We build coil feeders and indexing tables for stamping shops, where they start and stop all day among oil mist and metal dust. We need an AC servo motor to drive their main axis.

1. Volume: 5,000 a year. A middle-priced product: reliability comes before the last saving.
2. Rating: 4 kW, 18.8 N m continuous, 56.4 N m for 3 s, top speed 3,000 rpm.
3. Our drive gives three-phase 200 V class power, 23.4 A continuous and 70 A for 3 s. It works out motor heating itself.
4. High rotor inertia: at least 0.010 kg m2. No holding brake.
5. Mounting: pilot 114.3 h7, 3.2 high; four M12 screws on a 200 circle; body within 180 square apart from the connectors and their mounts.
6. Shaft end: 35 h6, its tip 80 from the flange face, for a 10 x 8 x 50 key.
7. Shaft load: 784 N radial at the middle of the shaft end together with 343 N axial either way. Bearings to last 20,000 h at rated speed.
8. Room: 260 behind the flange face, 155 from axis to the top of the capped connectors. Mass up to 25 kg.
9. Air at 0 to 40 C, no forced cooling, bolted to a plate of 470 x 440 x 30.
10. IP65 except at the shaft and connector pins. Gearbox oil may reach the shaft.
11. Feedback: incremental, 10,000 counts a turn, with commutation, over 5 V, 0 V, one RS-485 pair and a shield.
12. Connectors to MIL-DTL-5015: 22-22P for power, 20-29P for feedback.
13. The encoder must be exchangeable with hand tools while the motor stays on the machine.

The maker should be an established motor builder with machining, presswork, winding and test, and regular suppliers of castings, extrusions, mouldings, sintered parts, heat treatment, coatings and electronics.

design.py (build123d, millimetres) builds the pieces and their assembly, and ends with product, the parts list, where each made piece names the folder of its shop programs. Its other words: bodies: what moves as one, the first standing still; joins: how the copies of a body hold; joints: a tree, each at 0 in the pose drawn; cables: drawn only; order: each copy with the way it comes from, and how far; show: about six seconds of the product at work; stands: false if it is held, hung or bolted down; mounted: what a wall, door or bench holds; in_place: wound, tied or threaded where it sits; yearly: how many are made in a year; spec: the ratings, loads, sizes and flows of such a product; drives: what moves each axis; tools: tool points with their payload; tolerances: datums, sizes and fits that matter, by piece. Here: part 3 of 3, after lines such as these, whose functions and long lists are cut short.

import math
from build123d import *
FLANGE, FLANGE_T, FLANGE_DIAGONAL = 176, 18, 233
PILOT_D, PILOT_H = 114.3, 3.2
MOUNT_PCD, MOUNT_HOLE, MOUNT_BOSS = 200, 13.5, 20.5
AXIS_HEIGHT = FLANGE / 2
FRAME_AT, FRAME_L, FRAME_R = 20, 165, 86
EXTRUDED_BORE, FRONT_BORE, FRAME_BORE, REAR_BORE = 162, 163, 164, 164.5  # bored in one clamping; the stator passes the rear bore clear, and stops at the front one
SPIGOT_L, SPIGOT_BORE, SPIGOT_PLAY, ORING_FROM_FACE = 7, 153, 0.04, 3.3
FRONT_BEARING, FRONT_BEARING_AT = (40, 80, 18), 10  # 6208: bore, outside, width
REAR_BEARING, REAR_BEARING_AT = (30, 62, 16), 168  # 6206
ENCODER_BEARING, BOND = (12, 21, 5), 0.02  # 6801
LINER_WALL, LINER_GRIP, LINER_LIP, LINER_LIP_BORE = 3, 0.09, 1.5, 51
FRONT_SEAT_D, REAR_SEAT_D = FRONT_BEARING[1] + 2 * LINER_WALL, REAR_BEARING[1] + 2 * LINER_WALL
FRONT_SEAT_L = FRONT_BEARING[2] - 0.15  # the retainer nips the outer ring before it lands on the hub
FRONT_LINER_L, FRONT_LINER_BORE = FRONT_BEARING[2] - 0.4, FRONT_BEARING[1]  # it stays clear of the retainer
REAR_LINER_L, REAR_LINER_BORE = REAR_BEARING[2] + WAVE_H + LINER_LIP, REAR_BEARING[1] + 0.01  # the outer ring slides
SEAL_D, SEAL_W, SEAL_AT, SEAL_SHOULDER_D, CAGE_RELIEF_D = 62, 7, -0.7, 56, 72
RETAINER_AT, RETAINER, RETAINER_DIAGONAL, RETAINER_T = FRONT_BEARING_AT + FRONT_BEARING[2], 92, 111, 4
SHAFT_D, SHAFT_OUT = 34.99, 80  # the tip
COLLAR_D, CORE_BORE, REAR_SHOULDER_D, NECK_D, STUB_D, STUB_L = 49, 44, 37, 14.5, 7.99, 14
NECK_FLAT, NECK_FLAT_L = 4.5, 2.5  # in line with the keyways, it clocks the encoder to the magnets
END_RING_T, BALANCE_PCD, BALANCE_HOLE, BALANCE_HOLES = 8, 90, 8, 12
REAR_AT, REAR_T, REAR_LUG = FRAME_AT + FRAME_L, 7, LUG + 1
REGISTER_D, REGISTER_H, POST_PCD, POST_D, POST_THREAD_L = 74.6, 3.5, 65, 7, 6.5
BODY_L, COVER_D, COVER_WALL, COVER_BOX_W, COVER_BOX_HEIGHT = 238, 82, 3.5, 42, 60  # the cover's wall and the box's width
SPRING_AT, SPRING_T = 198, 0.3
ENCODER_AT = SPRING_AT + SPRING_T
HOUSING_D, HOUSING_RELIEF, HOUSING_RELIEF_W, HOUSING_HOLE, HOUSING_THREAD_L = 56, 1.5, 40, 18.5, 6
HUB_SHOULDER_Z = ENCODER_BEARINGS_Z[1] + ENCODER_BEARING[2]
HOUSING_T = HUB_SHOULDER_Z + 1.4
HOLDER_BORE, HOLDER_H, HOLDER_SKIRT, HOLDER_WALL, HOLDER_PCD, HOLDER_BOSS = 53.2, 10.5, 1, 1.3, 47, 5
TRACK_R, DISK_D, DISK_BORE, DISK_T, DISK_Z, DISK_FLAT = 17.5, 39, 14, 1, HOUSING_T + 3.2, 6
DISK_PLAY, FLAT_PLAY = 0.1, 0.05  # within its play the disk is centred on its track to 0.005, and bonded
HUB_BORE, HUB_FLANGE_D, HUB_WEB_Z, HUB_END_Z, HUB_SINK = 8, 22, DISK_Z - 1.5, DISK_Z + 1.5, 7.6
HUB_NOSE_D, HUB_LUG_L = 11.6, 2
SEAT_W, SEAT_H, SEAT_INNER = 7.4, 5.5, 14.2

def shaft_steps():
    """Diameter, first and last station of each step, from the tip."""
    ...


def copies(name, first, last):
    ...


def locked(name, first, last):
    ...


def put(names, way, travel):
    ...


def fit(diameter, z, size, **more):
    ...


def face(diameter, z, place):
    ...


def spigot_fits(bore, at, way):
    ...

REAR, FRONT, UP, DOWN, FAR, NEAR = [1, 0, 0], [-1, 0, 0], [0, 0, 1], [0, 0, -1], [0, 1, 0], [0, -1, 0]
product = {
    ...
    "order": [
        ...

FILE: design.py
        {"group": "encoder", "steps": [
            {"put": ["Encoder housing-1"]}, put(["Encoder bearing inner ring-2", "Encoder bearing outer ring-2"], FRONT, 20), put("Encoder spacer-1", FRONT, 15), put(["Encoder bearing inner ring-1", "Encoder bearing outer ring-1"], FRONT, 10),
            put("Encoder spring-1", FRONT, 5), put(locked("Spring", 1, 2), FRONT, 10), put("Encoder shaft-1", REAR, 20),
            put("@detector", REAR, 20), put(locked("Detector", 1, 2), REAR, 10), put("Encoder disk-1", REAR, 15),
            {"put": ["Emitter holder-1"], "path": [[HOLDER_SKIRT + 0.2, 0, 0], [0, 0, SEAT_INNER - DISK_D / 2 - 0.2], [20, 0, 0]]},
            put("@main board", REAR, 10), put(locked("Board", 1, 3), REAR, 20)]},
        {"group": "cover", "steps": [{"put": ["Encoder cover-1"]}, put("Signal gasket-1", UP, 5), put("Signal receptacle-1", UP, 20), put(locked("Receptacle", 1, 4), UP, 25)]},
        {"put": ["Front bracket-1"]}, put("Front liner-1", REAR, 25), put(["Front bearing inner ring-1", "Front bearing outer ring-1"], REAR, 25),
        put("Bearing retainer-1", REAR, 10), put(locked("Retainer", 1, 4), REAR, 15), put("Front O-ring-1", REAR, 10),
        put("@rotor", REAR, 115), put("Shaft circlip-1", FRONT, 95),
        put("@wound frame", REAR, 198), put("@rear end", REAR, 50), put(copies("Frame bolt", 1, 4), REAR, 193),
        put("Oil seal-1", FRONT, 90), put("Shaft key-1", FAR, 10),
        put("@encoder", REAR, 20), put(locked("Centre", 1, 1), REAR, 30), put(locked("Spring", 3, 4), REAR, 35),
        put("Cover gasket-1", REAR, 40), put("Harness plug-1", UP, 10), put("@cover", REAR, 45), put(locked("Cover", 1, 4), REAR, 45),
        put("Caution label-1", NEAR, 5), put("Rating plate-1", UP, 5), put(["Power cap-1", "Signal cap-1"], UP, 20),
    ],
    "show": [
        *[{"move": {"shaft": -90 * k}, "seconds": 0.7} for k in (1, 2, 3)], {"move": {"shaft": -1080}, "seconds": 2, "steady": True}, {"move": {"shaft": 0}, "seconds": 2},
    ],

    "tolerances": {  # the placed faces keep the wave washer between 1.8 and 2.4 high, and the retainer on the outer ring
        "Shaft": {"general": "ISO 2768-mK", "datums": [[0, -COLLAR_D / 2 + 2, RETAINER_AT], [0, -FRONT_BEARING[0] / 2, FRAME_AT]],
                  "features": [*[fit(d, (a + b) / 2, "js5", ra=0.4, position=0.015) for name, (d, a, b) in shaft_steps().items() if name in ("end", "front journal", "core seat", "rear journal", "stub")],
                               face(REAR_SHOULDER_D - 4, REAR_BEARING_AT, 0.05), face(NECK_D - 3, ENCODER_AT, 0.1), {"at": [0, NECK_FLAT, ENCODER_AT - 1], "place": FLAT_PLAY / 2}]},
        "Rotor core": {"features": [fit(CORE_BORE, 0, "H6")]},
        "End ring": {"features": [fit(CORE_BORE, END_RING_T / 2, "H6")]},
        "Front bracket": {"general": "ISO 2768-mK", "datums": [[0, -FRAME_R + 1.5, FRAME_AT], [0, (SPIGOT_PLAY - FRONT_BORE) / 2, FRAME_AT + SPIGOT_L - 1.5]],
                          "features": [*spigot_fits(FRONT_BORE, FRAME_AT, 1), fit(FRONT_SEAT_D, FRAME_AT, "H6", position=0.03), fit(PILOT_D, -1, "h7", position=0.05), fit(SEAL_D, 2, "H8", ra=1.6, position=0.05),
                                       face(FRONT_BEARING[1] - 4, FRONT_BEARING_AT, 0.02), face(FRONT_SEAT_D + 4, FRONT_BEARING_AT + FRONT_SEAT_L, 0.02)]},
        "Rear bracket": {"general": "ISO 2768-mK", "datums": [[0, -FRAME_R + 1.5, 0], [0, (SPIGOT_PLAY - REAR_BORE) / 2, 1.5 - SPIGOT_L]],
                         "features": [*spigot_fits(REAR_BORE, 0, -1), fit(REAR_SEAT_D, -SPIGOT_L, "H6", position=0.03), face(REAR_BEARING[1] - 4, REAR_BEARING_AT + REAR_LINER_L - REAR_AT, 0.03),
                                      {"at": [POST_PCD / 2, 2.5, SPRING_AT - REAR_AT], "place": 0.1}]},
        "Frame": {"general": "ISO 2768-mK", "datums": [[0, -FRAME_R + 1.5, FRAME_L], [0, -FRAME_BORE / 2, FRAME_L / 2]],
                  "features": [fit(FRAME_BORE, FRAME_L / 2, "H6"), fit(FRONT_BORE, SPIGOT_L, "H7", ra=1.6, position=0.04), fit(REAR_BORE, FRAME_L - SPIGOT_L, "H7", ra=1.6, position=0.04), face(2 * FRAME_R - 3, 0, 0.05)]},
        "Front liner": {"features": [fit(FRONT_LINER_BORE, FRONT_LINER_L / 2, "H6", ra=0.8, position=0.02), fit(FRONT_SEAT_D + LINER_GRIP, FRONT_LINER_L / 2, "js6")]},
        "Rear liner": {"datums": [[0, -REAR_BEARING[1] / 2, REAR_LINER_L], [0, -(REAR_SEAT_D + LINER_GRIP) / 2, REAR_LINER_L / 2]],
                       "features": [fit(REAR_LINER_BORE, REAR_LINER_L / 2, "H6", ra=0.8, position=0.02), fit(REAR_SEAT_D + LINER_GRIP, REAR_LINER_L / 2, "js6"), face(LINER_LIP_BORE + 4, REAR_LINER_L - LINER_LIP, 0.03)]},
        "Encoder housing": {"general": "ISO 2768-fH", "datums": [[0, -HOUSING_HOLE / 2 - 0.6, HUB_SHOULDER_Z], [0, -(ENCODER_BEARING[1] + BOND) / 2, HUB_SHOULDER_Z / 2]],
                            "features": [fit(ENCODER_BEARING[1] + BOND, HUB_SHOULDER_Z / 2, "JS6", ra=0.8), face(NECK_D + 10, HOUSING_T, 0.05)]},
        "Encoder shaft": {"general": "ISO 2768-fH", "datums": [[0, -NECK_D / 2 + 0.6, HUB_SHOULDER_Z], [0, -(ENCODER_BEARING[0] - BOND) / 2, HUB_SHOULDER_Z / 2]],
                          "features": [fit(ENCODER_BEARING[0] - BOND, HUB_SHOULDER_Z / 2, "js6", ra=0.8), fit(HUB_BORE, STUB_L / 2, "H6", position=0.02), fit(DISK_BORE - DISK_PLAY, DISK_Z + DISK_T / 2, "js7", position=0.03),
                                       face(HUB_FLANGE_D - 4, DISK_Z, 0.03), {"at": [0, NECK_FLAT + FLAT_PLAY, -HUB_LUG_L / 2], "place": FLAT_PLAY / 2}]},
        "Encoder spacer": {"general": "ISO 2768-fH"},
    },
    "stands": False,
    "mounted": ["Front bracket-1"],
    "spec": {
        "size": [SHAFT_OUT + BODY_L, FLANGE, None], "grams": 23000, "volts": 200, "watts": 4000, "ip": 65, "rpm": 3000, "celsius": [0, 40],
        "mates": [["Front bracket-1", f"PCD {MOUNT_PCD}"]],
        "loads": [{"on": "Shaft-1", "newtons": 784, "way": DOWN, "at": [-SHAFT_OUT / 2, 0, AXIS_HEIGHT]}, {"on": "Shaft-1", "newtons": 343, "way": REAR, "at": [-SHAFT_OUT, 0, AXIS_HEIGHT]}, {"joint": "shaft", "newton_metres": 56.4}],
    },
}
